**Kick-off: folding hexacopter for survey and camera crews**

Survey crews need an electric six-rotor drone that one person can take to site in a van. It lifts their cameras and scanners, and it must not fall on people if its drives fail. We plan to build 100 a year.

**Ratings**
- Payload 6 kg.
- 10.3 kg ready to fly with batteries, 16.3 kg at take-off.
- 1,250 mm across the motor housings, lamps and propellers not counted.
- 2,200 W in loaded hover, at 22.2 V.
- At least 25 minutes of loaded hover.

**Must fit**
- Our two existing battery packs: 22.2 V, 27 Ah, 60 x 195 x 90 mm, 2.33 kg each.
- Customers' payload mounts, which clamp to two 12 mm rods at 150 mm centres. They need 240 mm between the rods and the ground.
- The chosen electronics: autopilot, two satellite receivers, compass module, radio, rangefinder, pilot's camera and six obstacle sensors. Three of the sensors look ahead, one looks to each side and one looks back.

**Transport and handling**
- Without landing gear and batteries, the airframe packs into 600 x 600 x 800 mm.
- No tools for setting up, packing or changing batteries.

**Safety**
- With one motor stopped at full load, it lands under control.
- With all drives stopped, it comes down at 6.5 m/s or less.
- A 3 g landing at full load does no damage.

**Environment**
- Outdoors, 0 to 40 °C, with dust and light drizzle.

**Cost**
- Works cost of €9,000, without batteries and payload.
- No more than €30,000 for tooling.

Processes and suppliers are open. Please come back with a layout, the sums behind it and an honest list of what falls short.

**Design reasoning**

## What the loads come to

The groups add up to 11.8 kg with batteries: rotors 0.91, arms 2.60, hub and bay 2.67, landing gear 0.33, parachute 0.24, sensors on the arms, door and canopy 0.40, packs 4.67. That is over the target, so I size for 17.8 kg with payload, or 175 N.

- Hover: 175 / 6 = 29 N a rotor.
- Full throttle: 54 N a rotor (estimate).
- One motor out: the opposite rotor idles and four carry about 44 N each.
- 3 g landing: 262 N on each side.

## Getting 1,250 mm into a 600 mm case

| Choice | Taken | Alternative, and why it loses |
|---|---|---|
| Fold | Down, about a level pivot | Level, about an upright pivot: folded through 90°, the pod ends are still hypot(159, 467) = 493 mm from the centre |
| Hub | Two 3 mm plates, 30 mm apart | One 3 mm plate: 22.9 N m on a lobe 60 mm wide gives about 250 MPa, against about 150 MPa for many load cycles |
| Arm | 20 x 18 mm aluminium tube | Carbon tube saves about 29 g an arm, but costs more; 16 x 14 aluminium doubles the tip's movement |
| Packs | Under the hub | On top: they take the deck from the equipment that needs a clear sky |
| Parachute ejection | Rubber cords | Gas cartridge: a consumable and a transport restriction |

Folded, the rotors reach 243 mm from the centre, and the airframe is about 710 mm high.

The arms stand 58° behind and 53° ahead of the side pair, which leaves 74° open at the nose for sensors. Rotors 53° apart are 520 mm from centre to centre. Propellers of 508 mm leave 12 mm between their tips; 559 mm ones would overlap.

## A hinge that thrust holds shut

The pivot lies 25 mm under the tube's axis. Lift presses the sleeve's back against the hinge block, at least 28 mm above the pivot. Full throttle gives 54 N x 424 mm = 22.9 N m, so the stop bears at most 820 N. The 6 mm shoulder screw sees about 15 MPa in double shear. The spring-loaded lock button carries only the arm's weight and landing shock.

Two dowels aim each block, because the tip gap depends on it. The plates take the arm's moment as a couple of about 700 N, 33 mm apart.

At the sleeve's mouth the arm sees 54 x 375 / 270 mm³ = 75 MPa, and its rotor rises 4.9 mm.

## Lift, torque and current

Neighbouring rotors turn opposite ways. Each motor drives its propeller directly; a gearbox would add mass and wear.

| For each rotor | Needed | Available |
|---|---|---|
| Torque in hover | 0.70 N m | 1.1 N m rated |
| Torque, one motor out | 0.69 x 44 / 28.5 = 1.07 N m | 1.1 N m rated |
| Torque at full throttle | 1.3 N m | 1.5 N m peak |
| Current at motor peak | 1.5 / 0.032 = 47 A | 60 A controller |

Two 696 bearings carry the shaft, and a clip under the lower one takes the lift. Six motors at peak draw 282 A through a plug rated for 300 A peak. Hover takes 2,200 / 22.2 = 99 A, against 150 A continuous.

Without a fuse, a short could set an arm alight, so each motor's branch has one of 50 A on the power board. It carries the 47 A. At 100 A it blows within 5 s, while the arm's leads (0.0083 ohm and 7.2 J/K a metre) warm by at most 100² x 0.0083 x 5 / 7.2 = 58 °C. It can break 2,000 A; a dead short draws about 25 / 0.015 = 1,700 A (estimate).

## Packs, payload and legs

The bay is 133 x 200 x 93 mm inside. Foam pads hold the packs, and a rib parts them. The rear door opens with an over-centre latch.

The payload rods hang in rubber-lined hangers. Each leg is a 16 x 13 mm tube leaning 17.5°. Its foot lies 98 mm outside its socket, so a 3 g landing gives 262 x 98 / 227 mm³ = 113 MPa. A thumb lever clamps the leg, and a snap button keeps it in if the lever is left open.

## Coming down without power

A 4 m² parachute with a drag coefficient of 2.1 sinks at √(2 x 175 / (1.225 x 2.1 x 4)) = 5.8 m/s. Its canister goes 35 mm down through the shelf, which adds about 85 cm³; the pack needs 420 cm³.

Four doubled rubber cords pull a piston up with 130 to 190 N. A servo draws the pin that holds it. The pin may need 110 N, and a last safeguard needs reserve: a 120 N servo would have 9 % to spare, so this one pulls 240 N at its peak. Under that load it moves at about 30 x (1 - 110 / 240) = 16 mm/s and draws the pin in 0.65 s, while the drone falls about 2 m. Three bridle legs run to eyes on alternate arms, so that the drone hangs level.

## Keeping vibration out of the autopilot

Four soft dampers of 0.4 N/mm carry 75 g: √(1,600 / 0.075) / 2π = 23 Hz. At the target of 10.3 kg, the slowest hover turns at about 51 Hz.

## Processes that 100 a year can pay for

Twenty-one different nylon pieces would need about €84,000 of moulds at an assumed €4,000 each. The tooling limit therefore decides for nylon powder printing. Blades are the exception: 1,200 a year, with thin twisted sections, justify two moulds.

| Pieces | Material | Process, and what it asks |
|---|---|---|
| Hub plates | aluminium 7075-T6 | Routed sheet; rounded window corners |
| Arms, legs, skids | aluminium 7075-T6 | Sawn tube; key holes drilled in jigs |
| Payload rods, mast, parachute cage | aluminium 6061-T6 | Sawn tube |
| Hinge blocks, sleeves, blade hubs | aluminium 7075-T6 | Milled; cutter radii in corners |
| Pods, leg brackets, tees, hangers | aluminium 6061-T6 | Milled; slits cut late |
| Motor bases; bells | 6061-T6; 7075-T6 | Turned; each bearing seat in the same part |
| Motor shafts; flux rings | stainless 420; mild steel | Turned; shafts hardened and ground |
| Deck, lobe caps, bay panels, autopilot tray | phenolic laminate | Routed; reliefs beside tabs |
| Hub walls, canopy, sensor mounts, parachute cup, crown, piston, lid | PA12 | Nylon powder printing |
| Blades | PA6-GF30 | Injection moulded; 0.8 mm edges |
| Feet | rubber EPDM | Pressed |

Seven windows in the lower plate save about 117 g. Phenolic has half aluminium's density and insulates the packs.

Motors' stators and magnets, controllers, bearings, autopilot, sensors, radios, latch, parachute and trigger are bought. The power board is made to our own layout.

## Leads that survive folding

Supply and throttle leads run inside each arm. A springy turn behind the hinge gives slack to the fold, and a lipped grommet lines the sleeve. Vibration could chafe the leads through on the metal edge where they enter the pod, so a nylon bush in the tube's end reaches 0.8 mm past it. Deck leads have enough slack to lift the deck 100 mm. Two separate 5 V supplies share the sensors. Pulling the main plug isolates everything but the parachute trigger, which has its own back-up cell. It could throw the parachute at someone packing the drone, so on the ground a 3 mm safety pin with a red flag holds the piston too. It goes in before the main plug comes out.

The safety pin's switch opens one of the trigger's two stop loops, and firing opens both. Either keeps the motors off, and the autopilot arms only after it has seen the pin's loop open and then close. If the trigger has fired meanwhile, drawing the safety pin would launch the parachute. The status display then shows FIRED, and the pin stays in until a workshop has cut the cords. The flag says to draw it only when the display shows READY. This arming sequence, the messages and the flag's wording aren't in the model yet.

## Assembly and service

1. Fit hinge blocks, legs, posts and power board to the lower plate.
2. Hang the bay beneath it, with the packs in but unplugged.
3. Fit hub walls, upper ring and lobe caps.
4. Slide each arm over its leads, pin it, plug in the controller and close the pod.
5. Add the packed canister, with its safety pin in, and the arm sensors.
6. Plug in and screw down the equipped deck.
7. Fit the canopy, then propellers, and plug in the packs.

For service, the deck comes off by five screws once the parachute lines are untaped from its rim; the upper ring and lobe caps stay on. A propeller comes off whole by two screws.

## Check against the brief

| Target | Verdict |
|---|---|
| 6 kg payload | To be tested; thrust is 324 / 175 = 1.85 times the weight |
| 10.3 kg; 16.3 kg at take-off | Missed: about 11.8 and 17.8 kg |
| 1,250 mm | Met: 1,250 mm |
| 2,200 W | To be tested; shafts take about 1,790 W, so 81 % efficiency is needed |
| 25 minutes | To be tested; 85 % of 1,199 Wh gives 28 minutes at 2,200 W |
| Packs, rods | Met: packs and gap take 123 x 195 x 90 mm of the bay's 133 x 200 x 93 mm; 12 mm rods at 150 mm |
| 240 mm under the rods | Met: 271 mm under the hangers, 244 mm under the rear sensor |
| Electronics and sensor directions | Met: all are placed; sensors look ahead, 25° to either side of that, left, right and back |
| Packed size | Met: about 490 x 490 x 710 mm |
| No tools | Met: arms have lock buttons, legs thumb levers and snap buttons, packs a latch and hand plugs |
| One motor out | To be tested; torque is 3 % under the rating with the load shared evenly, but with a side motor out the front pair carries about 45 N each, which leaves 1 %. With a front motor out, about 0.18 N m of yaw torque stays unbalanced and turns the drone: a controlled landing while turning must be worked out before release, or the rotor layout changed |
| 6.5 m/s | To be tested; 5.8 m/s worked out |
| 3 g landing | To be tested; the lower plate is the likely first to yield, as each leg bends it with 262 N x 101 mm = 26.5 N m. Its stress at the brackets must be worked out, and the plate reinforced if that is too high |
| Weather | To be tested; the motors are open, so sealed bearings must be specified |
| Cost and tooling | Not costed; stock tube, sheet and printing serve both. Parts and moulds must be priced against €9,000 and €30,000 |

My trade-offs:
- Aluminium keeps cost down and adds to the mass miss. Carbon arms would recover only about 170 g. I see no cheap way to save the rest: can you accept 11.8 kg ready to fly and 17.8 kg at take-off?
- With 490 g at its end, an arm swings at about 24 Hz, close to the autopilot's 23 Hz. The first flight logs must show whether that matters; if so, softer dampers are needed.
- The side arms fold fully only with the legs off.

Open points, not in the model that follows:
- Mass: nothing is changed yet, and release waits for your answer.
- Parachute: the arming sequence, the display's messages and the flag's wording.
- Landing with a front motor out, the lower plate's stress and sealed bearings: as the table says.

design.py (build123d, millimetres) builds the pieces and their assembly, and ends with product, the parts list, where each made piece names the folder of its shop programs. Its other words: bodies: what moves as one, the first standing still; joins: how the copies of a body hold; joints: a tree, each at 0 in the pose drawn; stops: copies that meet at the end of a range; springs: their two ends; cables: drawn only; order: each copy with the way it comes from, and how far; show: about six seconds of the product at work; limbs: a latch, tab or flap that bends as part of its piece; carries: the load of its use; yearly: how many are made in a year; spec: the ratings, loads, sizes and flows of such a product; drives: what moves each axis; tools: tool points with their payload; balances: it walks, flies, swims or balances. Part 1 of 4:

FILE: design.py
"""Folding carbon hexacopter: 1,250 mm over the pods, 6 kg payload. The nose points to -y."""

from functools import cache
from math import acos, asin, atan2, cos, degrees, hypot, radians, sin, tan

from build123d import *


# ---------------------------------------------------------------- sizes
# Layout
SIDE_GAP_REAR, SIDE_GAP_FRONT = 58, 53  # from each side arm; the nose is kept open for the sensors
ARM_ANGLES = (0, SIDE_GAP_REAR, 180 - SIDE_GAP_REAR, 180, 180 + SIDE_GAP_FRONT, 360 - SIDE_GAP_FRONT)
CLOCKWISE = (False, True, False, True, False, True)  # from above; neighbours turn opposite ways so that it can yaw, which gives the side pair their hand
PROP_TURN = (92, 90, 90, 88, 88, 92)
ARM_Z, PIVOT_R, ROTOR_R = 410, 159, 583
M3_CLEAR, M25_CLEAR, M4_CLEAR, PILOT_29, PILOT_22 = 3.4, 2.9, 4.2, 2.3, 1.75
PITCH = {2: 0.4, 2.5: 0.45, 3: 0.5, 4: 0.7, 5: 0.8}
LEAD_IN, CUTTER_R = 0.4, 5.2

# Hub
HUB_R, PLATE_T, HUB_GAP, LOWER_Z = 118, 3, 30, 390
HUB_FLOOR = LOWER_Z + PLATE_T
UPPER_Z = HUB_FLOOR + HUB_GAP
DECK_TOP = UPPER_Z + 2 * PLATE_T
LOBE = ((108, 32), (149.8, 18.5))  # radius and half width at root and tip
WALL_T, WALL_INSET, WALL_END, PEG_D, PEG_R = 2, 2, 140, 3.6, 111.5
WALL_PEGS = {0: (22, 36), 1: (75, 91), 3: (199.5, 213.5), 4: (254, 264, 276, 286)}  # by the arm that the wall starts at
TAIL_PEG = (124, -21.3)  # along and across the left rear arm; it takes the pull on the power plug
WALL_PLATE, WALL_PLATE_SCREW = (30, 28, 1.5), (5.5, 10)  # its screws: degrees and height from its middle
SPACER_D, SPACER_R, SPACER_THREAD = 6, 109, 8
LID_SEAM, UPPER_WINDOW_R, UPPER_WINDOW_FRONT = 0.2, 90, -79  # the round deck is the hub's lid, over a window in the upper plate
# Lightening windows in the lower plate, over the packs: middle, width and length. The ribs between them carry pads and board posts
LOWER_WINDOWS = (((0, 0), 96, 72), ((0, -60), 44, 36), ((0, 68), 44, 52), *[((s * 51, y), 20, long) for s in (1, -1) for y, long in ((-62, 40), (64, 44))])
WINDOW_CORNER = 6
PRESS_NUT_HOLE = 4.2  # for M3 broaching nuts
MAIN_PLUG, PACK_PLUG, ARM_PLUG, PLUG_DEPTH = (14, 27), (12, 24), (8.2, 15.8), 7.5  # thickness and width; the arms' is the XT60
SOCKET_ANGLE, SWITCH_ANGLE, SOCKET_EAR, SOCKET_PAD = 101, 84.5, 11.5, 109
PAYLOAD_SOCKET, PANEL_HOLE = (-80, -42), 8.3
BOARD_R, BOARD_T, BOARD_POST, BOARD_HOLE_R, BOARD_HOLE_D = 68, 2, 7, 62, 3.2
BOARD_PAD_R, BOARD_PAD_GAP, BOARD_PAD_HOLE, ARM_SOCKET_L = 59, 7.2, 2.7, 15.4  # XT60PW sockets
BOARD_INLET, BOARD_PORT_R, BOARD_OUTER_R = ((6, 56), (-14, 56)), 42, 56
ARM_FUSE, ARM_FUSE_R = (8, 12, 5), 50.5  # between each arm's socket and its throttle port
TERMINAL, TERMINAL_THREAD, TERMINAL_PITCH, TERMINAL_HOLE = (13, 7), 6.2, 2.54, 1.5  # press-fit, 5 x 5 pins, M5
LUG_D, LUG_T, LUG_BARREL, LUG_TURNS = 8.5, 2, (10, 24), (120, 99)  # tubular lugs for 6 AWG, each aimed at its pole of the socket
BOARD_PORTS = {"right receiver": 17, "parachute": 40, "mast": 141, "left receiver": 161, "button": 197, "camera": 251,
               "backup": 270, "sensors": 289, "rangefinder": 325, "side sensor": 343}  # bearings of its sockets
BOARD_OUTER_PORTS = {"display": 41, "payload": 252, "autopilot": 272, "radio": 290}
SLACK_Z, DECK_LIFT = 421, 100  # the layer in which the deck's leads keep their slack, and the lift that they allow

# Arm hinge; x runs outward from the pivot, z from the tube's axis
PIVOT_D, PIVOT_DROP, FOLD = 6, 25, 90
BLOCK_BACK, BLOCK_W, BLOCK_CHANNEL, BLOCK_WALL = -44, 33, 17, -9
BLOCK_SCREWS = [(x, y) for x in (-38, -14) for y in (-12.5, 12.5)]
BLOCK_THREAD, BLOCK_WINDOW, BLOCK_WAY = 8, (14, 18), 8
BLOCK_DOWELS, DOWEL, DOWEL_PRESS, DOWEL_SLIP = ((-26, -12.5), (-26, 12.5)), (3, 8), 2.98, 3.02  # they aim the arm within 0.1 degree
FORK_W, FORK_GAP, FORK_FRONT, BRIDGE = 35, 25, 6.5, (12.6, 16.5)
STOP_FOOT, STOP_RELIEF = 3, 0.3  # under this height the fork's wall is set back, so that the sleeve stops far from its pivot
TONGUE_L, TONGUE_W = 17, (17, 10)  # a rising arm brings the button under it at 27 degrees, and it presses the button down
ROOT_T, ROOT_W, ROOT_TOP, ROOT_HEEL, ROOT_ROUND, ROOT_EYE = 11, 23.4, 12, 8.5, 6, 6.03
SLEEVE_D, SLEEVE_STEP, SLEEVE_NOSE_D, SLEEVE_L = 23, 26, 22, 49
SLEEVE_LUG_W, SLEEVE_LUG_Z, SLEEVE_PINCH, SLEEVE_KEY_X, KEY_PAD = 11, -20, (22, -15.5), 14, 13.5
SLIT, SLEEVE_SAW = 1, (32, 22, -23.5)  # slitting saw: diameter and where its centre stops
WIRE_WAY, WIRE_WAY_Z, GROMMET_WALL = (14, 7), -6.5, 1
BLOCK_SLOT, BLOCK_SLOT_Z = (17, 15), -7.5  # passes the arm's plug, and keeps the stop faces off the leads
SLACK_COIL = (-64, 15)  # where the arm's leads make their turn, and its radius
LOCK_D, LOCK_KEYHOLE, LOCK_STEM, LOCK_SLOT, LOCK_TRAVEL, LOCK_FLOOR = 8, 8.2, 5, 5.3, 3.6, -2
LOCK_Z = (2, 3.4, 9, 15.6, 26)  # foot, groove from and to, shoulder, top
LOCK_RIBS, LOCK_RIB = (21, 22.2, 23.4, 24.6), (4.4, 0.6)  # grooves round the button's head: heights, diameter and width
LOCK_GROOVE, LOCK_PIN, LOCK_SEAT = 5.4, (3.8, 4.4), (3.5, 12)
PIN_D, PIN_L, PIN_WAY_D = 2, 16, 2.5
LOCK_SPRING = dict(wire=0.4, outer=3.2, active_coils=18, free_length=22, fitted_length=16)

# Arm and pod; the pod's origin is where rotor axis and tube axis cross
TUBE_D, TUBE_SEAT, TUBE_BORE, TUBE_START, TUBE_STOP, TUBE_KEY_D = 20, 20.1, 18, 8, -30, 3.1
POD_X = ROTOR_R - PIVOT_R
TUBE_L = POD_X + TUBE_STOP - TUBE_START
DRIP_RING_X, DRIP_RING_D, DRIP_RING_T = 353, 28, 1.5
POD_L, POD_W, POD_CORNER, POD_BOTTOM, POD_TOP, POD_EDGE = 84, 38, 15, -11.5, 16, 2
POD_ROOM, POD_NOSE, POD_CEILING = (-27, 24, 14), (38, 7), 10
POD_BUSH = (16, 12, -38.2)  # bore, length and start; it keeps the leads off the edges of tube and pod
POD_SCREWS, POD_THREAD = [(x, s * y) for x, y in ((-32, 13), (30, 12)) for s in (-1, 1)], 6
FIN_Z, FIN_GROOVE, FIN_DEPTH, FIN_SAW, FIN_RUNS = (-5.5, -0.5, 4.5, 9.5), 2, 2, 16, ((-26, -6.5), (6.5, 25))
COLLAR_D, COLLAR_END, COLLAR_X, COLLAR_LUG = 22.5, -52, -47.5, (-17.5, 5)
COLLAR_PINCH_Y, COLLAR_SAW, COLLAR_CUT_Y = -14.2, (32, -53, -22), -2  # a cross cut frees the collar's jaws from the pod
LENS_X, LENS_Z, LENS_T, LENS_PROUD, COVER_T = 35, -6.5, 4, 1.2, 1.5
PHASE_HOLE, COVER_DROP = (10, 21.7), 30  # the cover hangs so far under the pod while its leads are plugged
ESC, ESC_X, ESC_SCREWS, PAD_T = (48, 26, 9), -1.5, ((-18, 0), (15, 0)), 0.5
PHASE_SOCKETS, PHASE_PIN = ((16, 6, 7.6), (16, 11, 7.6), (16, 8.5, 12)), (3.5, 5)  # 3.5 mm bullet contacts on the controller
SUPPLY_PIN, RETURN_SOCKET, THROTTLE_SOCKET = (-15, 3, 7.6), (-15, -3, 7.6), (-15, 0, 13)  # one pin and one socket, so that they can't be crossed
BULLET, TUBE_TWIST = (4.6, 8), (5.5, 60)  # a bullet's sleeve; radius and pitch of the leads' loose twist in the tube

# Motor, in the pod's heights: a 50 x 10 stator with 24 slots, 28 poles, 300 rpm/V
BASE_D, BASE_Z, BASE_T, BASE_TOP, BASE_PCD = 32, 13, 5, 31, 25  # four M3 on a 25 circle, the usual motor mount
BEARING, BEARING_SEAT, BASE_BORE, BELL_BORE = (6, 15, 5), 14.99, 13, 5.97  # 696 bearings
STATOR_D, STATOR_BORE, STATOR_Z, STATOR_T, SLOTS = 50, 19, 19.5, 10, 24
COIL_END = 1.9
MOTOR_D, RING_BORE, RING_Z, RING_TOP, MAGNET_BORE, POLES = 58, 54.8, 18.5, 32, 50.8, 28
BELL_HUB_Z, BELL_UNDER, BELL_TOP, BELL_SPOKES, BELL_WINDOW, SPOKE_W = 31.5, 32.4, 37, 6, (13.5, 25), 4.5
SHAFT_END, SHAFT_HEAD, CLIP_GROOVE = 10.5, (7.5, 2), (5, 0.75)
SHAFT_D = BEARING[0] - 0.005  # ground to slide in the inner rings, so that the wave spring can preload them

# Propeller, 20 inch
BLADE_PIVOT, CLAMP_W, CLAMP_H, CLAMP_SCREW, CLAMP_SINK, CLAMP_PLATE_T = 17, 16, 9, 7, 3.5, 2
BUSH_D, BUSH_BORE, WASHER_T, EYE_D, EYE_T = 6, 4.1, 0.5, 16, 6
BLADE_BACK, BLADE_AHEAD = 125, 139  # a blade folds until it meets the hub or the plate
BUSH_Z, BUSH_L = BELL_TOP + CLAMP_H, EYE_T + 2 * WASHER_T
BLADE_EDGE = 0.8  # land on both edges, where the mould parts
# The neck is 15 x 6: 12 MPa in loaded hover, 22 at full throttle. The blade is cambered 5 % and set flat enough not to stall,
# 11 degrees at three quarters of its radius
BLADE_ROWS = (  # from the pivot: station, y and z of the leading edge, y and z of the trailing edge, thickness, camber, land
    (2, 7, 3, -7, 3, 5.8, 0, 4), (9, 7.3, 3, -7.5, 3, 5.8, 0, 4), (24, 9.5, 5, -12.5, -1.5, 5.6, 0.4, 2), *[(*row, BLADE_EDGE) for row in (
        (42, 12.5, 7, -18.5, -5.5, 4.8, 1.2), (70, 13.5, 8.5, -19, -2.5, 4, 1.7), (110, 13, 8.5, -17, 0.6, 3.1, 1.6), (170, 11, 7.8, -13, 3, 2.2, 1.3),
        (228, 7.2, 5.6, -7.5, 3.1, 1.6, 0.7), (233, 7.2, 5.4, -7.5, 2.9, 1.6, 0.6), (237, 9, 5.5, -10.5, 2.2, 1.6, 0.5))])
BLADE_FORM = ((0, 0), (0.06, 0.5), (0.16, 0.84), (0.32, 1), (0.55, 0.87), (0.8, 0.48), (1, 0))  # along the chord: share of thickness and camber
BLADE_STATIONS = 56

# Battery bay
BAY_T, BAY_HALF, BAY_FRONT, BAY_REAR = 2, 66.5, -97, 103
BAY_FLOOR = 297
BAY_H, BAY_SIDE = LOWER_Z - BAY_FLOOR, BAY_HALF + BAY_T
TAB_L, SIDE_TABS, FRONT_TABS = 14, (-55, 45, 82), (-35, 35)
POST_X, POST_YS, STRIP, STRIP_PITCH = 75, (-90, -6, 84), (160, 8, 4), 10
ROD_D, ROD_BORE, ROD_SPACING, ROD_Z, ROD_ENDS = 12, 10, 150, BAY_FLOOR - 15, (-129, 111)
HANGER_YS, HANGER_D, HANGER_L, HANGER_SCREW, LINER_D = (-78, 71), 21, 14, 3.5, 15
BATTERY, PACK_GAP, PACK_SOCKET = (60, 195, 90), 3, (-16.5, 83.5)  # a 6S 27 Ah pack on its edge, 1.05 litres
PULL_TAB, PULL_TAB_AT = (24, 30, 1.5), (14, 76)  # it stands out over the door
GUIDE, GUIDE_NOSE, GUIDE_PEGS = (PACK_GAP - 0.2, 192, 20), 25, ((0, -70), (0, 20), (0, 60))
# Soft polyurethane foam faced with PTFE film, squeezed 0.5 (1 at the door): a pack slides with about 30 N
BATTERY_PAD, SIDE_PAD, SIDE_PAD_AT, DOOR_PAD, DOOR_PAD_Z = (14, 30, 3.5), (40, 14, 5.5), (15, 342), (90, 14, 6), 338
DOOR_TOP, DOOR_SWING, DOOR_SCREWS, DOOR_LEAF_T = 372, 110, ((61, 309), (61, 362)), 8  # the door stops short of the plate, to swing under the arm hinges
DOOR_HEEL, DOOR_HEEL_FOOT = (12, 2), 4  # the door's stop: its reach along the wall and its tip; it starts over the hanger's screw
LATCH_AT, LATCH_SCREWS, KEEPER_SCREWS, KEEPER_T = (40, 355), (14, 25), (-53, -62), 1.5
LATCH_PIN_Z, LATCH_LOOP_Z, LATCH_WIRE, LATCH_DRAW, LATCH_TAIL, LATCH_FOOT = 10, 12, 2, 3.5, (12, 2.5), 1.5  # heights from the wall
LATCH_SWING = degrees(asin((LATCH_PIN_Z - LATCH_FOOT) / hypot(*LATCH_TAIL)) + atan2(LATCH_TAIL[1], LATCH_TAIL[0]))

# Landing gear
LEG_D, LEG_SEAT, LEG_BORE, LEG_LEAN, LEG_Y, LEG_END, LEG_L, LEG_GRIP = 16, 16.1, 13, 17.5, 12, 9.5, 346, 30
SKID_X, SKID_L, SKID_Y, FOOT_D, FOOT_L, FOOT_END, FOOT_EDGE = 186, 245, -26, 28, 31, 6, 3
SKID_BORE = 14
BRACKET_W, BRACKET_X, BRACKET_SCREWS = 21, (69, 100), [(x, y) for x in (74, 95) for y in (-6, 6)]
BRACKET_PINCH, BRACKET_SAW = (13.5, 7), (50, 30, 4)  # from the socket's mouth, across and along the leg
BRACKET_CUT = (-5, 13)  # a cross cut frees the jaws: 110 N in the screw closes them, a tenth of what a thumb gives
CATCH_AT, CATCH_D, CATCH_HOLE, CATCH_DISH = 10.5, 5, 5.2, 8  # a snap button keeps the leg in: from its top, size, holes and finger dish
CATCH_TIP, CATCH_STRIP, CATCH_PRESS = 11.2, (35, 5, 0.5), 5.6  # from the leg's axis; its spring; degrees that free it
BRACKET_THREAD, M4_LOOSE, LEG_OUT_TRAVEL = 8, 4.5, 520  # the legs come off before the side arms fold
TEE_W, TEE_L, TEE_H, TEE_STUB_D, TEE_STUB_L, TEE_TOP, TEE_PINCH = 21, 30, 19, 20, 40, 32, (11.5, 14)
LEG_KEY, LEG_NOTCH = 4, (3.2, 6.2)  # from the leg's top; notch and key screw face the nose, so that a leg seats one way only

# Deck equipment
CANOPY_BASE, CANOPY_TOP, CANOPY_Y, CANOPY_SKIRT, CANOPY_H, CANOPY_WALL = (72, 120), (42, 80), 3, 14, 39, 1.6
CANOPY_PIVOT, CANOPY_OPEN, CANOPY_SWING, CANOPY_KNUCKLE = (72, 6), 42, 100, 24
STRIKES, CANOPY_HINGE_SCREWS, CANOPY_FOOT = ((-11, -65), (11, -65)), ((-11, 84), (11, 84)), (34, 12, 6)
DAMPER_D, DAMPER_WALL, DAMPER_INSERT = 14, 0.6, (4.5, 3)  # hollow silicone: 0.4 N/mm each, so the 75 g on them swing at 23 Hz, under half the slowest hover speed
DAMPERS, DAMPER_H, TRAY_T, PILOT_Y = [(x, y) for x in (-23.5, 23.5) for y in (-45, 37)], 8, 2, -4
PILOT_SCREWS, CARRIER_T, MODULE_Y = [(x, y) for x in (-8, 8) for y in (-8, 8)], 5, 4
PORT_X, PORT_SCREW, TIE_DOWN_SCREWS, TIE_DOWN_T, NOSE_SCREW = 57.5, 8.5, ((-4, 96), (4, 96)), 1.5, (0, -96)
MAST_AT, MAST_D, MAST_FOOT_H, MAST_SOCKET, MAST_TOP, MAST_DISC = (-100, -2), 5, 32, 20, 603, (36, 3)
MAST_BORE, MAST_SEAT, MAST_THREAD, MAST_HUB = 3, MAST_D + 0.1, 7, 9
RADIO, RADIO_AT, RECEIVER_AT, DISPLAY_AT = (35, 60, 20), (-76, -41, 28), (-59, 61), (50, 93)
MAST_WAY_D, MAST_WAY, DISPLAY_WAY_D = 12, (-87, 20), 9  # each passes a 4-pole plug
CARRIER_WAY, CARRIER_WAYS = (24, 12), ((0, -46), (0, 42))  # they pass the 14-pole plug, 18.8 x 4.2

# Sensors
GPS_X, GPS_TRAY, GPS_Z, GPS_SADDLE_X, GPS_SCREW = 100, (74, 62, 2.5), 11, 23.5, (33, 27)
GPS_CLAMP, LIDAR_CLAMP = (27, 8, 16), (34, 10, 19.5)  # outside diameter, width, screws from the middle
LIDAR_X, LIDAR_SADDLE_X, LIDAR_Z, LIDAR_LENS_X = 141, 16, -24, 20
SENSOR, SENSOR_T, SENSOR_SCREW, SENSOR_Z, SEAT_T = 33, 12, 8, BAY_FLOOR + 20, 2.5
FRONT_SEATS = ((-46, -108, -25), (0, -104.5, 0), (46, -108, 25))  # x, y, turn from straight ahead
BAR_H, BAR_SCREWS, SIDE_SENSOR_Y, REAR_SENSOR_Z, REAR_POST_SCREWS = 38, ((-23.5, -106), (23.5, -106)), -45, BAY_FLOOR - 36, (309, 362)
BAR_SLOPE = 11
CAMERA_AT, CAMERA_SCREWS = (-117, 371), ((-10.5, -125), (10.5, -125))
BELLY_WAY, BELLY_WAYS = (16, 10), ((0, -105.5), (90, -30), (-88, 38), (88, 38))  # they pass the 8-pole plug, 11.3 x 4.2

# Parachute; heights from the top of the lower plate
CHUTE_AT, CAGE_D, CAGE_BORE, CAGE_H = (141, 69), 58, 56, 150
CAGE_TUBE, CAGE_SEAT, CUP_D, CUP_H, CROWN_Z = (26, 143.5), 58.2, 61.5, 38, 140
CUP_SINK, CUP_FOOT_D, CUP_FLOOR, CUP_DRAINS = 35, 60, 2.5, ((18, 0), (14, 15), (14, -15))
SHELF_D, CUP_FLANGE, CUP_EAR, CUP_SCREW_R, CUP_WINDOW = 72, (68, 3), (7, 8), 35.5, (65, 6, 9, 4)  # window: bearing, width, sill and height
CAGE_HOLE, CAGE_COLUMNS, CAGE_ROWS, CAGE_ROW_Z, CAGE_ROW_PITCH = 9.5, 16, 8, 44, 13.1
CAGE_SLIT, CAGE_SLIT_ANGLE = (2.5, 41, 137), 157.5  # width, from and to
# Four doubled cords of 4 mm latex, 134 a strand, stretched 2.4 times and so under 3 thick. At 1 to 1.5 MPa for double length they push with 130 to 190 N;
# the rollers lose a tenth, and 12 to 18 J are left for the 170 mm to the rim. After lid, weight and 20 N of drag the pack leaves at 8 m/s or more
CORD_ANGLES, CORD_D, CORD_HOLE, CORD_GAP, CORD_R, CLEAT_Z = range(45, 360, 90), 3, 4.2, 4.5, 33.2, 20
ROLLER_AT, ROLLER, ROLLER_FLANGE, ROLLER_PIN, ROLLER_PLAY = (30.3, 147.6), (5, 9.6), (7.4, 0.8), (2, 16), 0.1  # radius and height; diameters and lengths
LID_R, LID_H, LID_ROOF = 42, 15, 2
LID_ROWS = ((1.5, 0), (0, 1.5), (0, 6), (2.5, 8.5), (4, 9), (5, 13), (9, LID_H))  # how far inside its tips, and height
LID_FINGER, LID_BARB, LID_LUGS = (12, 1.5), 0.8, (0, 180)  # two fingers hold with about 25 N, and two lugs centre it
BRIDLE_D, BRIDLE_SILL = 2, 147.6
BRIDLE_ANGLE, BRIDLE_ARMS, BRIDLE_EYE = 198, (0, 2, 4), (5, 1.5)  # where the riser leaves, the arms whose blocks carry it, the eyes' bend and foot
CHUTE_SCREWS, PISTON_STEM, RELEASE_Z = [(x, y) for x in (-6, 6) for y in (-19, 19)], 8, -10  # the pin's height from the cup's underside
PISTON_T, PISTON_ROOM, PISTON_EYE, RELEASE_TRAVEL, EJECT_TRAVEL = 5, 4.5, (23, 4.5), 10.5, 215  # the cords' bights lie in the room under it
RELEASE_EYE, RELEASE_TIP, RELEASE_COLLAR = PISTON_STEM + 1, -6, 11.5  # the trigger's hole for the stem; the pin's two ends, from the stem's axis
RELEASE_SPIGOT = 12  # centres the trigger in the cup's floor
# The safety pin: height, the trigger's face, its tip, the stem's hole and the way out. The hole is wide, so that the pin is free until the trigger fires
SAFETY_Z, SAFETY_FACE, SAFETY_TIP, SAFETY_HOLE, SAFETY_OUT = -17, -9, 7, 4, 40

X, Y, Z = Vector(1, 0, 0), Vector(0, 1, 0), Vector(0, 0, 1)
CUT = Mode.SUBTRACT


# ---------------------------------------------------------------- features
def at(point, way=Z):
    """A place whose z points along way."""
    return Location(Plane(origin=point, z_dir=way))


def polar(r, angle):
    return r * cos(radians(angle)), r * sin(radians(angle))


def rotated(point, angle):
    return tuple(Vector(point).rotate(Axis.Z, angle))[:2]


def level(points, z):
    return [(x, y, z) for x, y in points]


def box(x0, x1, y0, y1, z0, z1, mode=Mode.ADD):
    with Locations((min(x0, x1), min(y0, y1), min(z0, z1))):
        Box(abs(x1 - x0), abs(y1 - y0), abs(z1 - z0), align=Align.MIN, mode=mode)


def bosses(d, length, points, way=Z, mode=Mode.ADD):
    with Locations(*[at(p, way) for p in points]):
        Cylinder(d / 2, length, align=(Align.CENTER, Align.CENTER, Align.MIN), mode=mode)


def holes(d, depth, points, way=-Z):
    bosses(d, depth, points, way, CUT)


def tapped(m, depth, points, way=-Z):
    """Blind threads, with the core hole three pitches deeper."""
    holes(m, depth, points, way)
    holes(m - PITCH[m], depth + 3 * PITCH[m], points, way)


def lead_in(d, point, way=-Z):
    """A chamfer at the mouth of a bore."""
    with Locations(at(point, way)):
        Cone(d / 2 + LEAD_IN, d / 2 - LEAD_IN, 2 * LEAD_IN, align=(Align.CENTER, Align.CENTER, Align.MIN), mode=CUT)


def tangent(point, centre, r, side):
    """Where a line from the point touches the circle; side 1 is anticlockwise about the centre."""
    dx, dy = point[0] - centre[0], point[1] - centre[1]
    x, y = polar(r, degrees(atan2(dy, dx) + side * acos(r / hypot(dx, dy))))
    return centre[0] + x, centre[1] + y


def turned(*profile, mode=Mode.ADD):
    """Revolves (radius, z) corners about z."""
    with BuildSketch(Plane.XZ) as half:
        Polygon(*profile, align=None)
    revolve(half.sketch, Axis.Z, mode=mode)


def circles(d, points, mode=CUT):
    with Locations(*points):
        Circle(d / 2, mode=mode)


@cache
def tube(d, bore, length):
    with BuildPart() as p:
        with BuildSketch():
            Circle(d / 2)
            if bore:
                Circle(bore / 2, mode=CUT)
        extrude(amount=length)
    return p.part


@cache
def slab(length, width, height, corner=2):
    with BuildPart() as p:
        with BuildSketch():
            RectangleRounded(length, width, corner)
        extrude(amount=height)
    return p.part


def coil(spring):
    return tube(spring["outer"], spring["outer"] - 2 * spring["wire"], spring["fitted_length"])


# ---------------------------------------------------------------- standard parts
@cache
def cap_screw(m, length):
    head, key = {2: (3.8, 1.5), 2.5: (4.5, 2), 3: (5.5, 2.5), 4: (7, 3)}[m]
    with BuildPart() as p:
        turned((0, -length), (m * 0.38, -length), (m / 2, m * 0.12 - length), (m / 2, 0), (head / 2, 0),
               (head / 2, m * 0.9), (head * 0.45, m), (0, m))
        with BuildSketch(Plane.XY.offset(m)):
            RegularPolygon(key / 2, 6, major_radius=False)
        extrude(amount=-m * 0.55, mode=CUT)
    return p.part


@cache
def button_screw(m, length):
    head, high, key = {2.5: (4.7, 1.4, 1.5), 3: (5.7, 1.65, 2), 5: (9.5, 2.75, 3)}[m]
    with BuildPart() as p:
        turned((0, -length), (m * 0.38, -length), (m / 2, m * 0.12 - length), (m / 2, 0), (head / 2, 0),
               (head / 2, high * 0.15), (head * 0.4, high * 0.65), (head * 0.22, high), (0, high))
        with BuildSketch(Plane.XY.offset(high)):
            RegularPolygon(key / 2, 6, major_radius=False)
        extrude(amount=-high * 0.6, mode=CUT)
    return p.part


@cache
def tapping_screw(d, length):
    head, high = {2.2: (4.2, 1.8), 2.9: (5.5, 2.4)}[d]
    with BuildPart() as p:
        turned((0, -length), (d * 0.1, -length), (d / 2, d * 0.8 - length), (d / 2, 0), (head / 2, 0),
               (head / 2, high * 0.58), (head * 0.33, high), (0, high))
        box(-d * 0.45, d * 0.45, -0.3, 0.3, high / 2, high, CUT)
        box(-0.3, 0.3, -d * 0.45, d * 0.45, high / 2, high, CUT)
    return p.part


@cache
def lock_nut(m):
    flats, high, overall = {3: (5.5, 2.4, 4), 5: (8, 4.7, 6.2)}[m]
    with BuildPart() as p:
        with BuildSketch():
            RegularPolygon(flats / 2, 6, major_radius=False)
        extrude(amount=high)
        turned((0, high), (flats * 0.47, high), (flats * 0.4, overall), (0, overall))
        Hole(m / 2)
    return p.part


@cache
def shoulder_screw():
    """ISO 7379 form: the ground shoulder spans the whole fork, and the nut seats on its end."""
    r, end = PIVOT_D / 2 - 0.01, -FORK_W - 9.5
    with BuildPart() as p:
        turned((0, end), (2, end), (2.5, end + 0.5), (2.5, -FORK_W), (r, -FORK_W), (r, 0), (5, 0), (5, 4), (4.5, 4.5), (0, 4.5))
        with BuildSketch(Plane.XY.offset(4.5)):
            RegularPolygon(1.5, 6, major_radius=False)
        extrude(amount=-2.5, mode=CUT)
    return p.part


@cache
def dowel(d, length):
    r, end = d / 2, d / 10
    with BuildPart() as p:
        turned((0, 0), (r - end, 0), (r, end), (r, length - end), (r - end, length), (0, length))
    return p.part


@cache
def press_nut():
    """Its knurled shank is pressed into the plate that lies under z = 0."""
    shank = PRESS_NUT_HOLE / 2 + 0.04
    with BuildPart() as p:
        turned((1.5, -1.5), (shank, -1.5), (shank, 0), (2.8, 0), (2.8, 1.5), (1.5, 1.5))
    return p.part


@cache
def grommet(hole):
    """For a hole of this size in a plate that stands on z = 0."""
    bore, groove, lip = hole / 2 - GROMMET_WALL, hole / 2 + 0.1, hole / 2 + 1.25
    with BuildPart() as p:
        turned((bore, -1.2), (lip, -1.2), (lip, 0), (groove, 0), (groove, PLATE_T), (lip, PLATE_T), (lip, PLATE_T + 1.2), (bore, PLATE_T + 1.2))
    return p.part


@cache
def oval_grommet(long, wide):
    with BuildPart() as p:
        for grow, foot, high, mode in ((2.5, -1.2, 1.2, Mode.ADD), (0.2, 0, PLATE_T, Mode.ADD), (2.5, PLATE_T, 1.2, Mode.ADD), (-2 * GROMMET_WALL, -1.2, PLATE_T + 2.4, CUT)):
            with BuildSketch(Plane.XY.offset(foot)):
                SlotOverall(long + grow, wide + grow)
            extrude(amount=high, mode=mode)
    return p.part


@cache
def e_clip():
    with BuildPart() as p:
        with BuildSketch():
            Circle(5.5)
            Circle(CLIP_GROOVE[0] / 2, mode=CUT)
            with Locations((4, 0)):
                Rectangle(8, 4.2, mode=CUT)
        extrude(amount=0.7)
    return p.part


@cache
def bearing_outer_ring():
    _, outside, width = BEARING
    with BuildPart() as p:
        turned((4.5, 0.3), (6.4, 0.3), (6.4, 0), (outside / 2, 0), (outside / 2, width), (6.4, width),
               (6.4, width - 0.3), (4.5, width - 0.3))
    return p.part


# ---------------------------------------------------------------- hub
BLOCK_HOLES = [rotated((PIVOT_R + x, y), a) for a in ARM_ANGLES for x, y in BLOCK_SCREWS]
DOWEL_HOLES = [rotated((PIVOT_R + x, y), a) for a in ARM_ANGLES for x, y in BLOCK_DOWELS]
SPACERS = [polar(SPACER_R, (ARM_ANGLES[k] + (ARM_ANGLES[(k + 1) % 6] or 360)) / 2) for k in (0, 2, 3, 5)] + [(0, -86)]
POSTS = [(s * POST_X, y) for y in POST_YS for s in (1, -1)]
LEG_HOLES = [(s * x, LEG_Y + y) for s in (1, -1) for x, y in BRACKET_SCREWS]
BOARD_HOLES = [polar(BOARD_HOLE_R, a) for a in (29, 151, 206.5, 333.5)]
BOARD_OUTLETS = [[rotated((BOARD_PAD_R, s * BOARD_PAD_GAP / 2), a) for s in (1, -1)] for a in ARM_ANGLES]
PORT_HOLES = [(s * (PORT_X + t * PORT_SCREW), 0) for s in (1, -1) for t in (1, -1)]
WALLS = ((0, 0), (0, ARM_ANGLES[2]), (1, 0), (3, 0), (3, ARM_ANGLES[5] - 180), (4, 0))  # kind, turn about the hub
OWN_PEGS = {arm: [polar(PEG_R, a) for a in angles] + [rotated(TAIL_PEG, ARM_ANGLES[2])] * (arm == 1) for arm, angles in WALL_PEGS.items()}
PEGS = [rotated(peg, turn) for kind, turn in WALLS for peg in OWN_PEGS[kind]]
PRESS_NUTS = [*CANOPY_HINGE_SCREWS, *STRIKES, NOSE_SCREW, *TIE_DOWN_SCREWS, *PORT_HOLES]
TERMINAL_PINS = [(i * TERMINAL_PITCH, j * TERMINAL_PITCH) for i in range(-2, 3) for j in range(-2, 3)]
CUP_SCREWS = [polar(CUP_SCREW_R, a) for a in range(0, 360, 90)]


@cache
def hub_outline(inset=0):
    """The round hub with a lobe for each arm."""
    (root, wide), (tip, narrow) = LOBE
    with BuildSketch() as s:
        Circle(HUB_R - inset)
        for angle in ARM_ANGLES:
            corners = ((root, inset - wide), (tip, inset - narrow), (tip, narrow - inset), (root, wide - inset))
            Polygon(*[rotated(c, angle) for c in corners], align=None)
    return s.sketch


def tab_slots():
    """Where the bay's walls stand in the plates above and below them."""
    with Locations(*[(s * (BAY_HALF + BAY_T / 2), y) for s in (1, -1) for y in SIDE_TABS]):
        SlotCenterToCenter(TAB_L, BAY_T + 0.2, rotation=90, mode=CUT)
    with Locations(*[(x, BAY_FRONT - BAY_T / 2) for x in FRONT_TABS]):
        SlotCenterToCenter(TAB_L, BAY_T + 0.2, mode=CUT)


@cache
def make_lower_plate():
    outline, cup_screws = hub_outline(), [Vector(CHUTE_AT) + Vector(s) for s in CUP_SCREWS]
    with BuildPart() as p:
        with BuildSketch():
            add(outline)
            Polygon((-26, -110), (-15, -131), (15, -131), (26, -110), align=None)  # camera tab
            circles(SHELF_D, [CHUTE_AT], Mode.ADD)  # parachute shelf
            circles(CUP_EAR[0] + 2, cup_screws, Mode.ADD)
            Polygon((100, 28), (CHUTE_AT[0], 20), CHUTE_AT, (124, 100), (84, 76), align=None)
            circles(M3_CLEAR, BLOCK_HOLES + SPACERS + POSTS + LEG_HOLES + BOARD_HOLES + list(CAMERA_SCREWS))
            circles(M3_CLEAR, cup_screws)
            circles(CUP_FOOT_D + 0.6, [CHUTE_AT])
            circles(PEG_D + 0.4, PEGS)
            with Locations(*BELLY_WAYS):
                SlotOverall(*BELLY_WAY, mode=CUT)
            circles(DOWEL_SLIP, DOWEL_HOLES)
            circles(PANEL_HOLE, [PAYLOAD_SOCKET])
            for middle, wide, long in LOWER_WINDOWS:
                with Locations(middle):
                    RectangleRounded(wide, long, WINDOW_CORNER, mode=CUT)
            tab_slots()
        extrude(amount=PLATE_T)
    return p.part


@cache
def make_upper_plate():
    """A ring that ties the hinge blocks together; every socket is reached through its window."""
    outline = hub_outline()
    with BuildSketch() as window:
        Circle(UPPER_WINDOW_R)
        with Locations((0, UPPER_WINDOW_FRONT)):
            Rectangle(2 * UPPER_WINDOW_R, UPPER_WINDOW_R, align=(Align.CENTER, Align.MAX), mode=CUT)
        with Locations((0, TIE_DOWN_SCREWS[0][1] + 4)):
            RectangleRounded(18, 20, 3, align=(Align.CENTER, Align.MAX))
        circles(MAST_WAY_D + 4, [MAST_WAY], Mode.ADD)
        SlotCenterPoint(Vector(DISPLAY_AT) * 0.8, DISPLAY_AT, DISPLAY_WAY_D)  # open, so that the display's lead rises with the deck
        fillet(window.vertices().group_by(Axis.Y)[0], 10)
    with BuildPart() as p:
        with BuildSketch():
            add(outline)
            add(window.sketch, mode=CUT)
            circles(M3_CLEAR, BLOCK_HOLES + SPACERS)
            circles(PEG_D + 0.4, PEGS)
            circles(7, [NOSE_SCREW, MAST_AT])
        extrude(amount=PLATE_T)
    return p.part


@cache
def make_deck():
    with BuildPart() as p:
        with BuildSketch():
            Circle(HUB_R)
            with Locations((0, -HUB_R)):
                RectangleRounded(25, 9, 2)  # finger tab
            circles(M3_CLEAR, SPACERS + DAMPERS + [MAST_AT])
            circles(PRESS_NUT_HOLE, PRESS_NUTS)
            circles(8, [(PORT_X, 0), (-PORT_X, 0)])
            circles(DISPLAY_WAY_D, [DISPLAY_AT])
            circles(MAST_WAY_D, [MAST_WAY])
            with Locations(*CARRIER_WAYS):
                SlotOverall(*CARRIER_WAY, mode=CUT)
        extrude(amount=PLATE_T)
    return p.part


@cache
def make_lobe_cap():
    """Carries the deck's face on over a lobe, and stays on when the deck is lifted."""
    (root, wide), (tip, narrow) = LOBE
    with BuildPart() as p:
        with BuildSketch():
            Polygon((root, -wide), (tip, -narrow), (tip, narrow), (root, wide), align=None)
            Circle(HUB_R + LID_SEAM, mode=CUT)
            circles(M3_CLEAR, [(PIVOT_R + x, y) for x, y in BLOCK_SCREWS])
        extrude(amount=PLATE_T)
    return p.part


@cache
def hub_wall(arm):
    """The wall from this arm's lobe to the next one, pegged into both plates."""
    first, last = ARM_ANGLES[arm], ARM_ANGLES[arm + 1]
    outer, inner = hub_outline(WALL_INSET), hub_outline(WALL_INSET + WALL_T)
    pegs = OWN_PEGS[arm]
    with BuildPart() as p:
        with BuildSketch():
            add(outer)
            add(inner, mode=CUT)
            Polygon((0, 0), polar(WALL_END, first), rotated((WALL_END, 40), first), rotated((WALL_END, -40), last),
                    polar(WALL_END, last), align=None, mode=Mode.INTERSECT)
            circles(7, pegs, Mode.ADD)
        extrude(amount=HUB_GAP)
        bosses(PEG_D, HUB_GAP + 5, level(pegs, -2.5))
    return p.part


WALL_R = HUB_R - WALL_INSET

WALL_PLATE_SCREWS = [Pos(0, 0, HUB_GAP / 2 + up * WALL_PLATE_SCREW[1]) * Rot(0, 0, SIDE_GAP_REAR / 2 + s * WALL_PLATE_SCREW[0]) * at((WALL_R, 0, 0), X)
                     for s in (-1, 1) for up in (-1, 1)]


@cache
def make_rear_side_wall():
    wall = hub_wall(0)
    with BuildPart() as p:
        add(wall)
        with Locations(*[place * Pos(0, 0, -1) for place in WALL_PLATE_SCREWS]):
            Cylinder(2.75, 5.5, align=(Align.CENTER, Align.CENTER, Align.MAX))
        with Locations(*WALL_PLATE_SCREWS):
            Hole(PILOT_22 / 2, 6.5)
    return p.part


@cache
def make_wall_plate():
    """A blank rating plate, curved to the rear side wall."""
    wide, high, thick = WALL_PLATE
    with BuildPart() as p:
        with BuildSketch():
            Circle(WALL_R + thick)
            Circle(WALL_R, mode=CUT)
        extrude(amount=HUB_GAP)
        with BuildSketch(Plane.YZ.rotated((0, 0, SIDE_GAP_REAR / 2))):
            with Locations((0, HUB_GAP / 2)):
                RectangleRounded(wide, high, 2)
        extrude(amount=2 * WALL_R, mode=Mode.INTERSECT)
        with Locations(*WALL_PLATE_SCREWS):
            Cylinder(1.25, 4 * thick, mode=CUT)
    return p.part


def make_front_side_wall():
    return hub_wall(3)


def make_nose_wall():
    return hub_wall(4)


@cache
def make_tail_wall():
    wall, middle = hub_wall(1), HUB_GAP / 2
    socket = Plane(origin=(*polar(SOCKET_PAD, SOCKET_ANGLE), middle), x_dir=(*polar(1, SOCKET_ANGLE + 90), 0), z_dir=(*polar(1, SOCKET_ANGLE), 0))
    with BuildPart() as p:
        add(wall)
        with BuildSketch(socket):
            Rectangle(2 * SOCKET_EAR + 7, HUB_GAP)
        extrude(amount=5.8)
        with BuildSketch(socket):
            RectangleRounded(*[size + 0.6 for size in MAIN_PLUG], 2)
        extrude(amount=12, mode=CUT)
        with BuildSketch(socket):
            circles(PILOT_22, [(-SOCKET_EAR, 0), (SOCKET_EAR, 0)], Mode.ADD)
        extrude(amount=5.2, mode=CUT)
        way = Vector(*polar(1, SWITCH_ANGLE))
        bosses(13, 6, [way * (HUB_R - 7.5) + Z * middle], way)
        holes(PANEL_HOLE, 10, [way * HUB_R + Z * middle], -way)
    return p.part


def pillar(length):
    with BuildPart() as p:
        r = SPACER_D / 2
        turned((0, 0), (r - 0.3, 0), (r, 0.3), (r, length - 0.3), (r - 0.3, length), (0, length))
        tapped(3, SPACER_THREAD, [(0, 0, length)])
        tapped(3, SPACER_THREAD, [(0, 0, 0)], Z)
    return p.part


@cache
def make_hub_spacer():
    return pillar(HUB_GAP)


@cache
def make_power_board():
    with BuildPart() as p:
        with BuildSketch():
            Circle(BOARD_R)
            circles(BOARD_HOLE_D, BOARD_HOLES)
            circles(TERMINAL_HOLE, [(x + u, y + v) for x, y in BOARD_INLET for u, v in TERMINAL_PINS])  # for the main terminals, and for each arm's socket
            circles(BOARD_PAD_HOLE, [pad for pair in BOARD_OUTLETS for pad in pair])
        extrude(amount=BOARD_T)
    return p.part


@cache
def main_terminal():
    side, high = TERMINAL
    with BuildPart() as p:
        Box(side, side, high, align=(Align.CENTER, Align.CENTER, Align.MIN))
        bosses(TERMINAL_HOLE + 0.1, BOARD_T + 1.5, level(TERMINAL_PINS, 0), -Z)  # square pins, drawn round over their corners
        holes(5, TERMINAL_THREAD, [(0, 0, high)])
    return p.part


@cache
def cable_lug():
    """Its palm lies on z = 0."""
    start, end = LUG_BARREL
    with BuildPart() as p:
        with BuildSketch():
            SlotCenterPoint((start / 3, 0), (0, 0), 11)
            Rectangle(start + 2, LUG_D - 1, align=(Align.MIN, Align.CENTER))
            Circle(2.65, mode=CUT)
        extrude(amount=LUG_T)
        bosses(LUG_D, end - start, [(start, 0, LUG_D / 2)], X)
        holes(5.5, end - start - 3, [(end, 0, LUG_D / 2)], -X)
    return p.part


def plug_nose(size, plane=Plane.XY, grip=0, mode=CUT):
    """Two corners are cut off, so that it fits one way only."""
    x, y = (side / 2 - 1.5 + grip for side in size)
    with BuildSketch(plane) as s:
        Polygon((-x, -y), (x, -y), (x, y - x / 2), (x / 2, y), (-x / 2, y), (-x, y - x / 2), align=None)
    extrude(s.sketch, amount=-PLUG_DEPTH - 0.5 * (mode == CUT), mode=mode)


@cache
def plug(size):
    thick, wide = size
    with BuildPart() as p:
        with BuildSketch():
            RectangleRounded(thick, wide, thick / 4)
        extrude(amount=5)
        plug_nose(size, grip=0.02, mode=Mode.ADD)
        bosses(thick - 2, thick, [(0, -wide / 4, 0), (0, wide / 4, 0)])
    return p.part


@cache
def power_socket():
    with BuildPart() as p:
        with BuildSketch():
            RectangleRounded(*MAIN_PLUG, 2)
        extrude(amount=10)
        with BuildSketch():
            RectangleRounded(2 * SOCKET_EAR + 6, MAIN_PLUG[1], 2)
            circles(2.4, [(-SOCKET_EAR, 0), (SOCKET_EAR, 0)])
        extrude(amount=-2)
        plug_nose(MAIN_PLUG, Plane.XY.offset(10))
    return p.part


@cache
def arm_socket():
    """Its mouth is at z = 0; it lies on the board with its -x face."""
    with BuildPart() as p:
        with BuildSketch():
            Rectangle(*ARM_PLUG)
        extrude(amount=-ARM_SOCKET_L - 2)
        plug_nose(ARM_PLUG)
        bosses(BOARD_PAD_HOLE - 0.1, ARM_PLUG[0] / 2 + BOARD_T + 1, [(0, s * BOARD_PAD_GAP / 2, -ARM_SOCKET_L) for s in (1, -1)], -X)
    return p.part


@cache
def payload_socket():
    with BuildPart() as p:
        turned((0, -11), (4, -11), (4, 0), (5.5, 0), (5.5, 2), (4, 2), (4, 8), (2.8, 8), (2.8, 3), (0, 3))
    return p.part


@cache
def arming_button():
    with BuildPart() as p:
        turned((0, -12), (4, -12), (4, 0), (5, 0), (5, 1), (3.2, 1.5), (3, 3), (1.5, 3.8), (0, 4))
    return p.part


# ---------------------------------------------------------------- arm hinge
@cache
def make_hinge_block():
    low, high, back, knee = HUB_FLOOR - ARM_Z, UPPER_Z - ARM_Z, -ROOT_T / 2, (FORK_FRONT, 6 - PIVOT_DROP)
    with BuildPart() as p:
        box(BLOCK_BACK, BLOCK_WALL, -BLOCK_W / 2, BLOCK_W / 2, low, high)
        with BuildSketch(Plane.XZ):  # the fork; its wall takes the thrust, and the wall's lower edge ends the fold
            Polygon((BLOCK_WALL, BRIDGE[1]), (BLOCK_WALL, -PIVOT_DROP - back), (back, -PIVOT_DROP - back), (back, -PIVOT_DROP),
                    tangent(knee, (0, -PIVOT_DROP), ROOT_T / 2, -1), knee, (FORK_FRONT, BRIDGE[1]), align=None)
            circles(ROOT_T, [(0, -PIVOT_DROP)], Mode.ADD)
            circles(PIVOT_D, [(0, -PIVOT_DROP)])
            circles(PIN_WAY_D, [LOCK_PIN])  # way in for the button's pin
        extrude(amount=FORK_W / 2, both=True)
        with BuildSketch(Plane.YZ.offset(back)) as gap:
            with Locations((0, BRIDGE[0])):
                Rectangle(FORK_GAP, 50, align=(Align.CENTER, Align.MAX))
            fillet(gap.vertices().group_by(Axis.Y)[-1], 2.6)
        extrude(amount=FORK_FRONT - back, mode=CUT)
        with BuildSketch(Plane.YZ.offset(back)) as relief:
            with Locations((0, STOP_FOOT)):
                Rectangle(FORK_GAP, 50, align=(Align.CENTER, Align.MAX))
            fillet(relief.vertices().group_by(Axis.Y)[-1], 2.6)
        extrude(amount=-STOP_RELIEF, mode=CUT)
        with BuildSketch(Plane.XY.offset(BRIDGE[0])) as tongue:
            half = ((0, FORK_GAP / 2), (FORK_FRONT, FORK_GAP / 2), (FORK_FRONT, TONGUE_W[0] / 2), (TONGUE_L, TONGUE_W[1] / 2))
            Polygon(*[(x, -y) for x, y in half], *half[::-1], align=None)
            fillet([v for v in tongue.vertices() if abs(abs(v.Y) - TONGUE_W[0] / 2) < 0.01], 2.2)
        extrude(amount=BRIDGE[1] - BRIDGE[0])
        with BuildSketch(Plane.XY.offset(BRIDGE[0])):  # keyhole
            Circle(LOCK_KEYHOLE / 2)
            Rectangle(TONGUE_L + 1, LOCK_SLOT, align=(Align.MIN, Align.CENTER))
        extrude(amount=5, mode=CUT)
        with BuildSketch(Plane.XY.offset(low)):  # cable channel
            with Locations((BLOCK_WALL - 0.5, 0)):
                RectangleRounded(50, BLOCK_CHANNEL, 5.5, align=(Align.MAX, Align.CENTER))
        extrude(amount=high - low, mode=CUT)
        with BuildSketch(Plane.YZ.offset(back)):
            with Locations((0, BLOCK_SLOT_Z)):
                RectangleRounded(*BLOCK_SLOT, 3.2)
        extrude(amount=-BLOCK_WAY, mode=CUT)
        with BuildSketch(Plane.XZ):
            with Locations(((BLOCK_SCREWS[0][0] + BLOCK_SCREWS[2][0]) / 2, (low + high) / 2)):
                RectangleRounded(*BLOCK_WINDOW, 5.5)
        extrude(amount=BLOCK_W, both=True, mode=CUT)
        tapped(3, BLOCK_THREAD, level(BLOCK_SCREWS, high))
        tapped(3, BLOCK_THREAD, level(BLOCK_SCREWS, low), Z)
        holes(DOWEL_PRESS, DOWEL[1], level(BLOCK_DOWELS, low), Z)
    return p.part


@cache
def hinge_grommet():
    """Lines the way through the sleeve's root; its lip lies sunk in the stop face."""
    with BuildPart() as p:
        with BuildSketch(Plane.YZ):
            SlotOverall(*[size + 0.2 for size in WIRE_WAY])
        extrude(amount=ROOT_T - GROMMET_WALL)
        with BuildSketch(Plane.YZ):
            SlotOverall(*[size + 2 * GROMMET_WALL - 0.2 for size in WIRE_WAY])
        extrude(amount=0.1 - GROMMET_WALL)
        with BuildSketch(Plane.YZ):
            SlotOverall(*[size - 2 * GROMMET_WALL for size in WIRE_WAY])
        extrude(amount=ROOT_T, both=True, mode=CUT)
    return p.part


@cache
def make_arm_sleeve():
    half, (saw, saw_x, saw_z), (pinch_x, pinch_z) = ROOT_T / 2, SLEEVE_SAW, SLEEVE_PINCH
    with BuildPart() as p:
        with BuildSketch(Plane.XZ) as root:
            Polygon((-half, ROOT_TOP), (-half, -PIVOT_DROP - ROOT_HEEL), (half, -PIVOT_DROP - ROOT_HEEL), (half, ROOT_TOP), align=None)
            fillet(root.vertices().group_by(Axis.Y)[0].sort_by(Axis.X)[-1], ROOT_ROUND)
        extrude(amount=ROOT_W / 2, both=True)
        chamfer(p.edges().filter_by(Axis.X).group_by(Axis.Z)[-1], 1.6)
        with BuildSketch(Plane.YZ.offset(half)) as barrel:
            Circle(SLEEVE_D / 2)
            Rectangle(SLEEVE_LUG_W, -SLEEVE_LUG_Z, align=(Align.CENTER, Align.MAX))
            fillet([v for v in barrel.vertices() if SLEEVE_LUG_Z + 1 < v.Y < -1], CUTTER_R)
            for side in (1, -1):  # under the key screws
                pad = [(side * KEY_PAD, side * s * 2.5) for s in (-1, 1)]
                Polygon((0, 0), tangent(pad[0], (0, 0), SLEEVE_D / 2, -1), *pad, tangent(pad[1], (0, 0), SLEEVE_D / 2, 1), align=None)
        extrude(amount=SLEEVE_STEP - half)
        for side in (1, -1):  # room for the fork's cheeks
            box(half, TUBE_START, side * ROOT_W / 2, side * KEY_PAD, -ROOT_TOP, ROOT_TOP, CUT)
        bosses(SLEEVE_NOSE_D, SLEEVE_L - half, [(half, 0, 0)], X)
        holes(TUBE_SEAT, SLEEVE_L - TUBE_START, [(SLEEVE_L, 0, 0)], -X)
        lead_in(TUBE_SEAT, (SLEEVE_L, 0, 0), -X)
        holes(TUBE_BORE, SLEEVE_L - FORK_FRONT, [(SLEEVE_L, 0, 0)], -X)
        with BuildSketch(Plane.YZ.offset(-half)):
            with Locations((0, WIRE_WAY_Z)):
                SlotOverall(*WIRE_WAY)
        extrude(amount=half + FORK_FRONT + 0.5, mode=CUT)
        with BuildSketch(Plane.YZ.offset(-half)):
            with Locations((0, WIRE_WAY_Z)):
                SlotOverall(*[size + 2 * GROMMET_WALL for size in WIRE_WAY])
        extrude(amount=GROMMET_WALL, mode=CUT)
        with BuildSketch(Plane.XZ):
            with Locations((saw_x + 20, saw_z)):
                SlotCenterToCenter(40, saw)
        extrude(amount=SLIT / 2, both=True, mode=CUT)
        holes(3, SLEEVE_LUG_W, [(pinch_x, SLEEVE_LUG_W / 2, pinch_z)], -Y)
        holes(M3_CLEAR, SLEEVE_LUG_W / 2, [(pinch_x, SLEEVE_LUG_W / 2, pinch_z)], -Y)
        holes(3, 2 * KEY_PAD, [(SLEEVE_KEY_X, KEY_PAD, 0)], -Y)
        holes(ROOT_EYE, ROOT_W, [(0, ROOT_W / 2, -PIVOT_DROP)], -Y)
        holes(PIN_D, ROOT_W, [(LOCK_PIN[0], ROOT_W / 2, LOCK_PIN[1])], -Y)
        holes(PIN_WAY_D, (ROOT_W - PIN_L) / 2, [(LOCK_PIN[0], ROOT_W / 2, LOCK_PIN[1])], -Y)
        holes(LOCK_D, ROOT_TOP - LOCK_FLOOR, [(0, 0, ROOT_TOP)])
        lead_in(LOCK_D, (0, 0, ROOT_TOP))
    return p.part


@cache
def make_lock_button():
    foot, groove, land, shoulder, top = LOCK_Z
    r, stem = LOCK_D / 2 - 0.025, LOCK_STEM / 2
    with BuildPart() as p:
        turned((0, foot), (r - 0.3, foot), (r, foot + 0.3), (r, groove), (LOCK_GROOVE / 2, groove), (LOCK_GROOVE / 2, land), (r, land),
               (r, shoulder - 1), (r - 0.35, shoulder), (stem, shoulder), (stem, top - 0.5), (stem - 0.5, top), (0, top))
        for z in LOCK_RIBS:
            turned((LOCK_RIB[0] / 2, z), (r, z), (r, z + LOCK_RIB[1]), (LOCK_RIB[0] / 2, z + LOCK_RIB[1]), mode=CUT)
        holes(*LOCK_SEAT, [(0, 0, foot)], Z)
    return p.part


def make_lock_spring():
    return coil(LOCK_SPRING)


# ---------------------------------------------------------------- arm and pod
TUBE_KEYS = (SLEEVE_KEY_X - TUBE_START, POD_X + COLLAR_X - TUBE_START)


@cache
def make_arm_tube():
    with BuildPart() as p:
        with BuildSketch(Plane.YZ):
            Circle(TUBE_D / 2)
            Circle(TUBE_BORE / 2, mode=CUT)
        extrude(amount=TUBE_L)
        holes(TUBE_KEY_D, 4, [(x, TUBE_D / 2, 0) for x in TUBE_KEYS], -Y)  # the key screws keep the rotor upright
        holes(TUBE_KEY_D, 4, [(TUBE_KEYS[0], -TUBE_D / 2, 0)], Y)
    return p.part


def make_drip_ring():
    return tube(DRIP_RING_D, TUBE_D - 0.4, DRIP_RING_T)


BASE_SCREWS = [polar(BASE_PCD / 2, a) for a in range(45, 360, 90)]


@cache
def make_motor_pod():
    (room_from, room_to, room_half), (nose_to, nose_half), (lug_y, lug_half) = POD_ROOM, POD_NOSE, COLLAR_LUG
    inner = -POD_L / 2
    with BuildPart() as p:
        with BuildSketch(Plane.XY.offset(POD_BOTTOM)):
            RectangleRounded(POD_L, POD_W, POD_CORNER)
        extrude(amount=POD_TOP - POD_BOTTOM)
        fillet(p.edges().group_by(Axis.Z)[-1], POD_EDGE)
        for right, left, half in ((-COLLAR_D / 2, COLLAR_D / 2, COLLAR_D / 2), (lug_y, KEY_PAD, lug_half)):  # seats for collar and lug
            with BuildSketch():
                ends, x, y = [(inner, left), (inner, right)], inner + POD_CORNER, POD_W / 2 - POD_CORNER
                Polygon((x, 0), tangent(ends[0], (x, y), POD_CORNER, -1), *ends, tangent(ends[1], (x, -y), POD_CORNER, 1), align=None)
            extrude(amount=half, both=True)
        for z in FIN_Z:
            with BuildSketch(Plane.XY.offset(z - FIN_GROOVE / 2)):
                for start, end in FIN_RUNS:
                    with Locations(*[((start + end) / 2, s * (POD_W / 2 - FIN_DEPTH + FIN_SAW / 2)) for s in (1, -1)]):
                        SlotCenterToCenter(end - start, FIN_SAW)
            extrude(amount=FIN_GROOVE, mode=CUT)
        bosses(COLLAR_D, inner - COLLAR_END, [(COLLAR_END, 0, 0)], X)
        box(COLLAR_END, inner, lug_y, 0, -lug_half, lug_half)
        box(COLLAR_END, inner, 0, KEY_PAD, -3.5, 3.5)
        box(LENS_X, POD_L, -POD_W, POD_W, LENS_Z, LENS_Z + LENS_T, CUT)
        with BuildSketch(Plane.XY.offset(POD_BOTTOM)):
            with Locations((room_from, 0)):
                RectangleRounded(room_to - room_from, 2 * room_half, 4.2, align=(Align.MIN, Align.CENTER))
            with Locations((nose_to, 0)):
                RectangleRounded(25, 2 * nose_half, 4.2, align=(Align.MAX, Align.CENTER))
        extrude(amount=POD_CEILING - POD_BOTTOM, mode=CUT)
        holes(TUBE_SEAT, TUBE_STOP - COLLAR_END, [(COLLAR_END, 0, 0)], X)
        holes(TUBE_BORE + 0.4, room_from + 2 - COLLAR_END, [(COLLAR_END, 0, 0)], X)  # passes the bush
        lead_in(TUBE_SEAT, (COLLAR_END, 0, 0), X)
        holes(BASE_D, POD_TOP - BASE_Z, [(0, 0, POD_TOP)])
        lead_in(BASE_D, (0, 0, POD_TOP))
        holes(BASE_BORE, 8, [(0, 0, POD_TOP)])
        holes(M3_CLEAR, 8, level(BASE_SCREWS, POD_TOP))
        holes(PHASE_HOLE[0], 8, [(PHASE_HOLE[1], 0, POD_TOP)])
        tapped(2.5, POD_THREAD, level(POD_SCREWS, POD_BOTTOM), Z)
        holes(COLLAR_SAW[0], SLIT, [(*COLLAR_SAW[1:], SLIT / 2)])
        box(inner - SLIT, inner, -POD_W, COLLAR_CUT_Y, -COLLAR_D, COLLAR_D, CUT)
        holes(3, 2 * lug_half, [(COLLAR_X, COLLAR_PINCH_Y, lug_half)])
        holes(M3_CLEAR, lug_half, [(COLLAR_X, COLLAR_PINCH_Y, lug_half)])
        holes(3, 6, [(COLLAR_X, KEY_PAD, 0)], -Y)
    return p.part


@cache
def make_pod_cover():
    with BuildPart() as p:
        with BuildSketch():
            RectangleRounded(POD_L, POD_W, POD_CORNER)
            circles(M25_CLEAR, POD_SCREWS + list(ESC_SCREWS))
        extrude(amount=COVER_T)
    return p.part


@cache
def make_light_lens():
    with BuildPart() as p:
        with BuildSketch():
            RectangleRounded(POD_L + 2 * LENS_PROUD, POD_W + 2 * LENS_PROUD, POD_CORNER + LENS_PROUD)
            with Locations((LENS_X, 0)):
                Rectangle(20, 2 * POD_W, align=(Align.MIN, Align.CENTER), mode=Mode.INTERSECT)
        extrude(amount=LENS_T)
    return p.part


@cache
def make_thermal_pad():
    with BuildPart() as p:
        with BuildSketch():
            with Locations((ESC_X, 0)):
                RectangleRounded(*ESC[:2], 4)
            circles(3, ESC_SCREWS)
        extrude(amount=PAD_T)
    return p.part
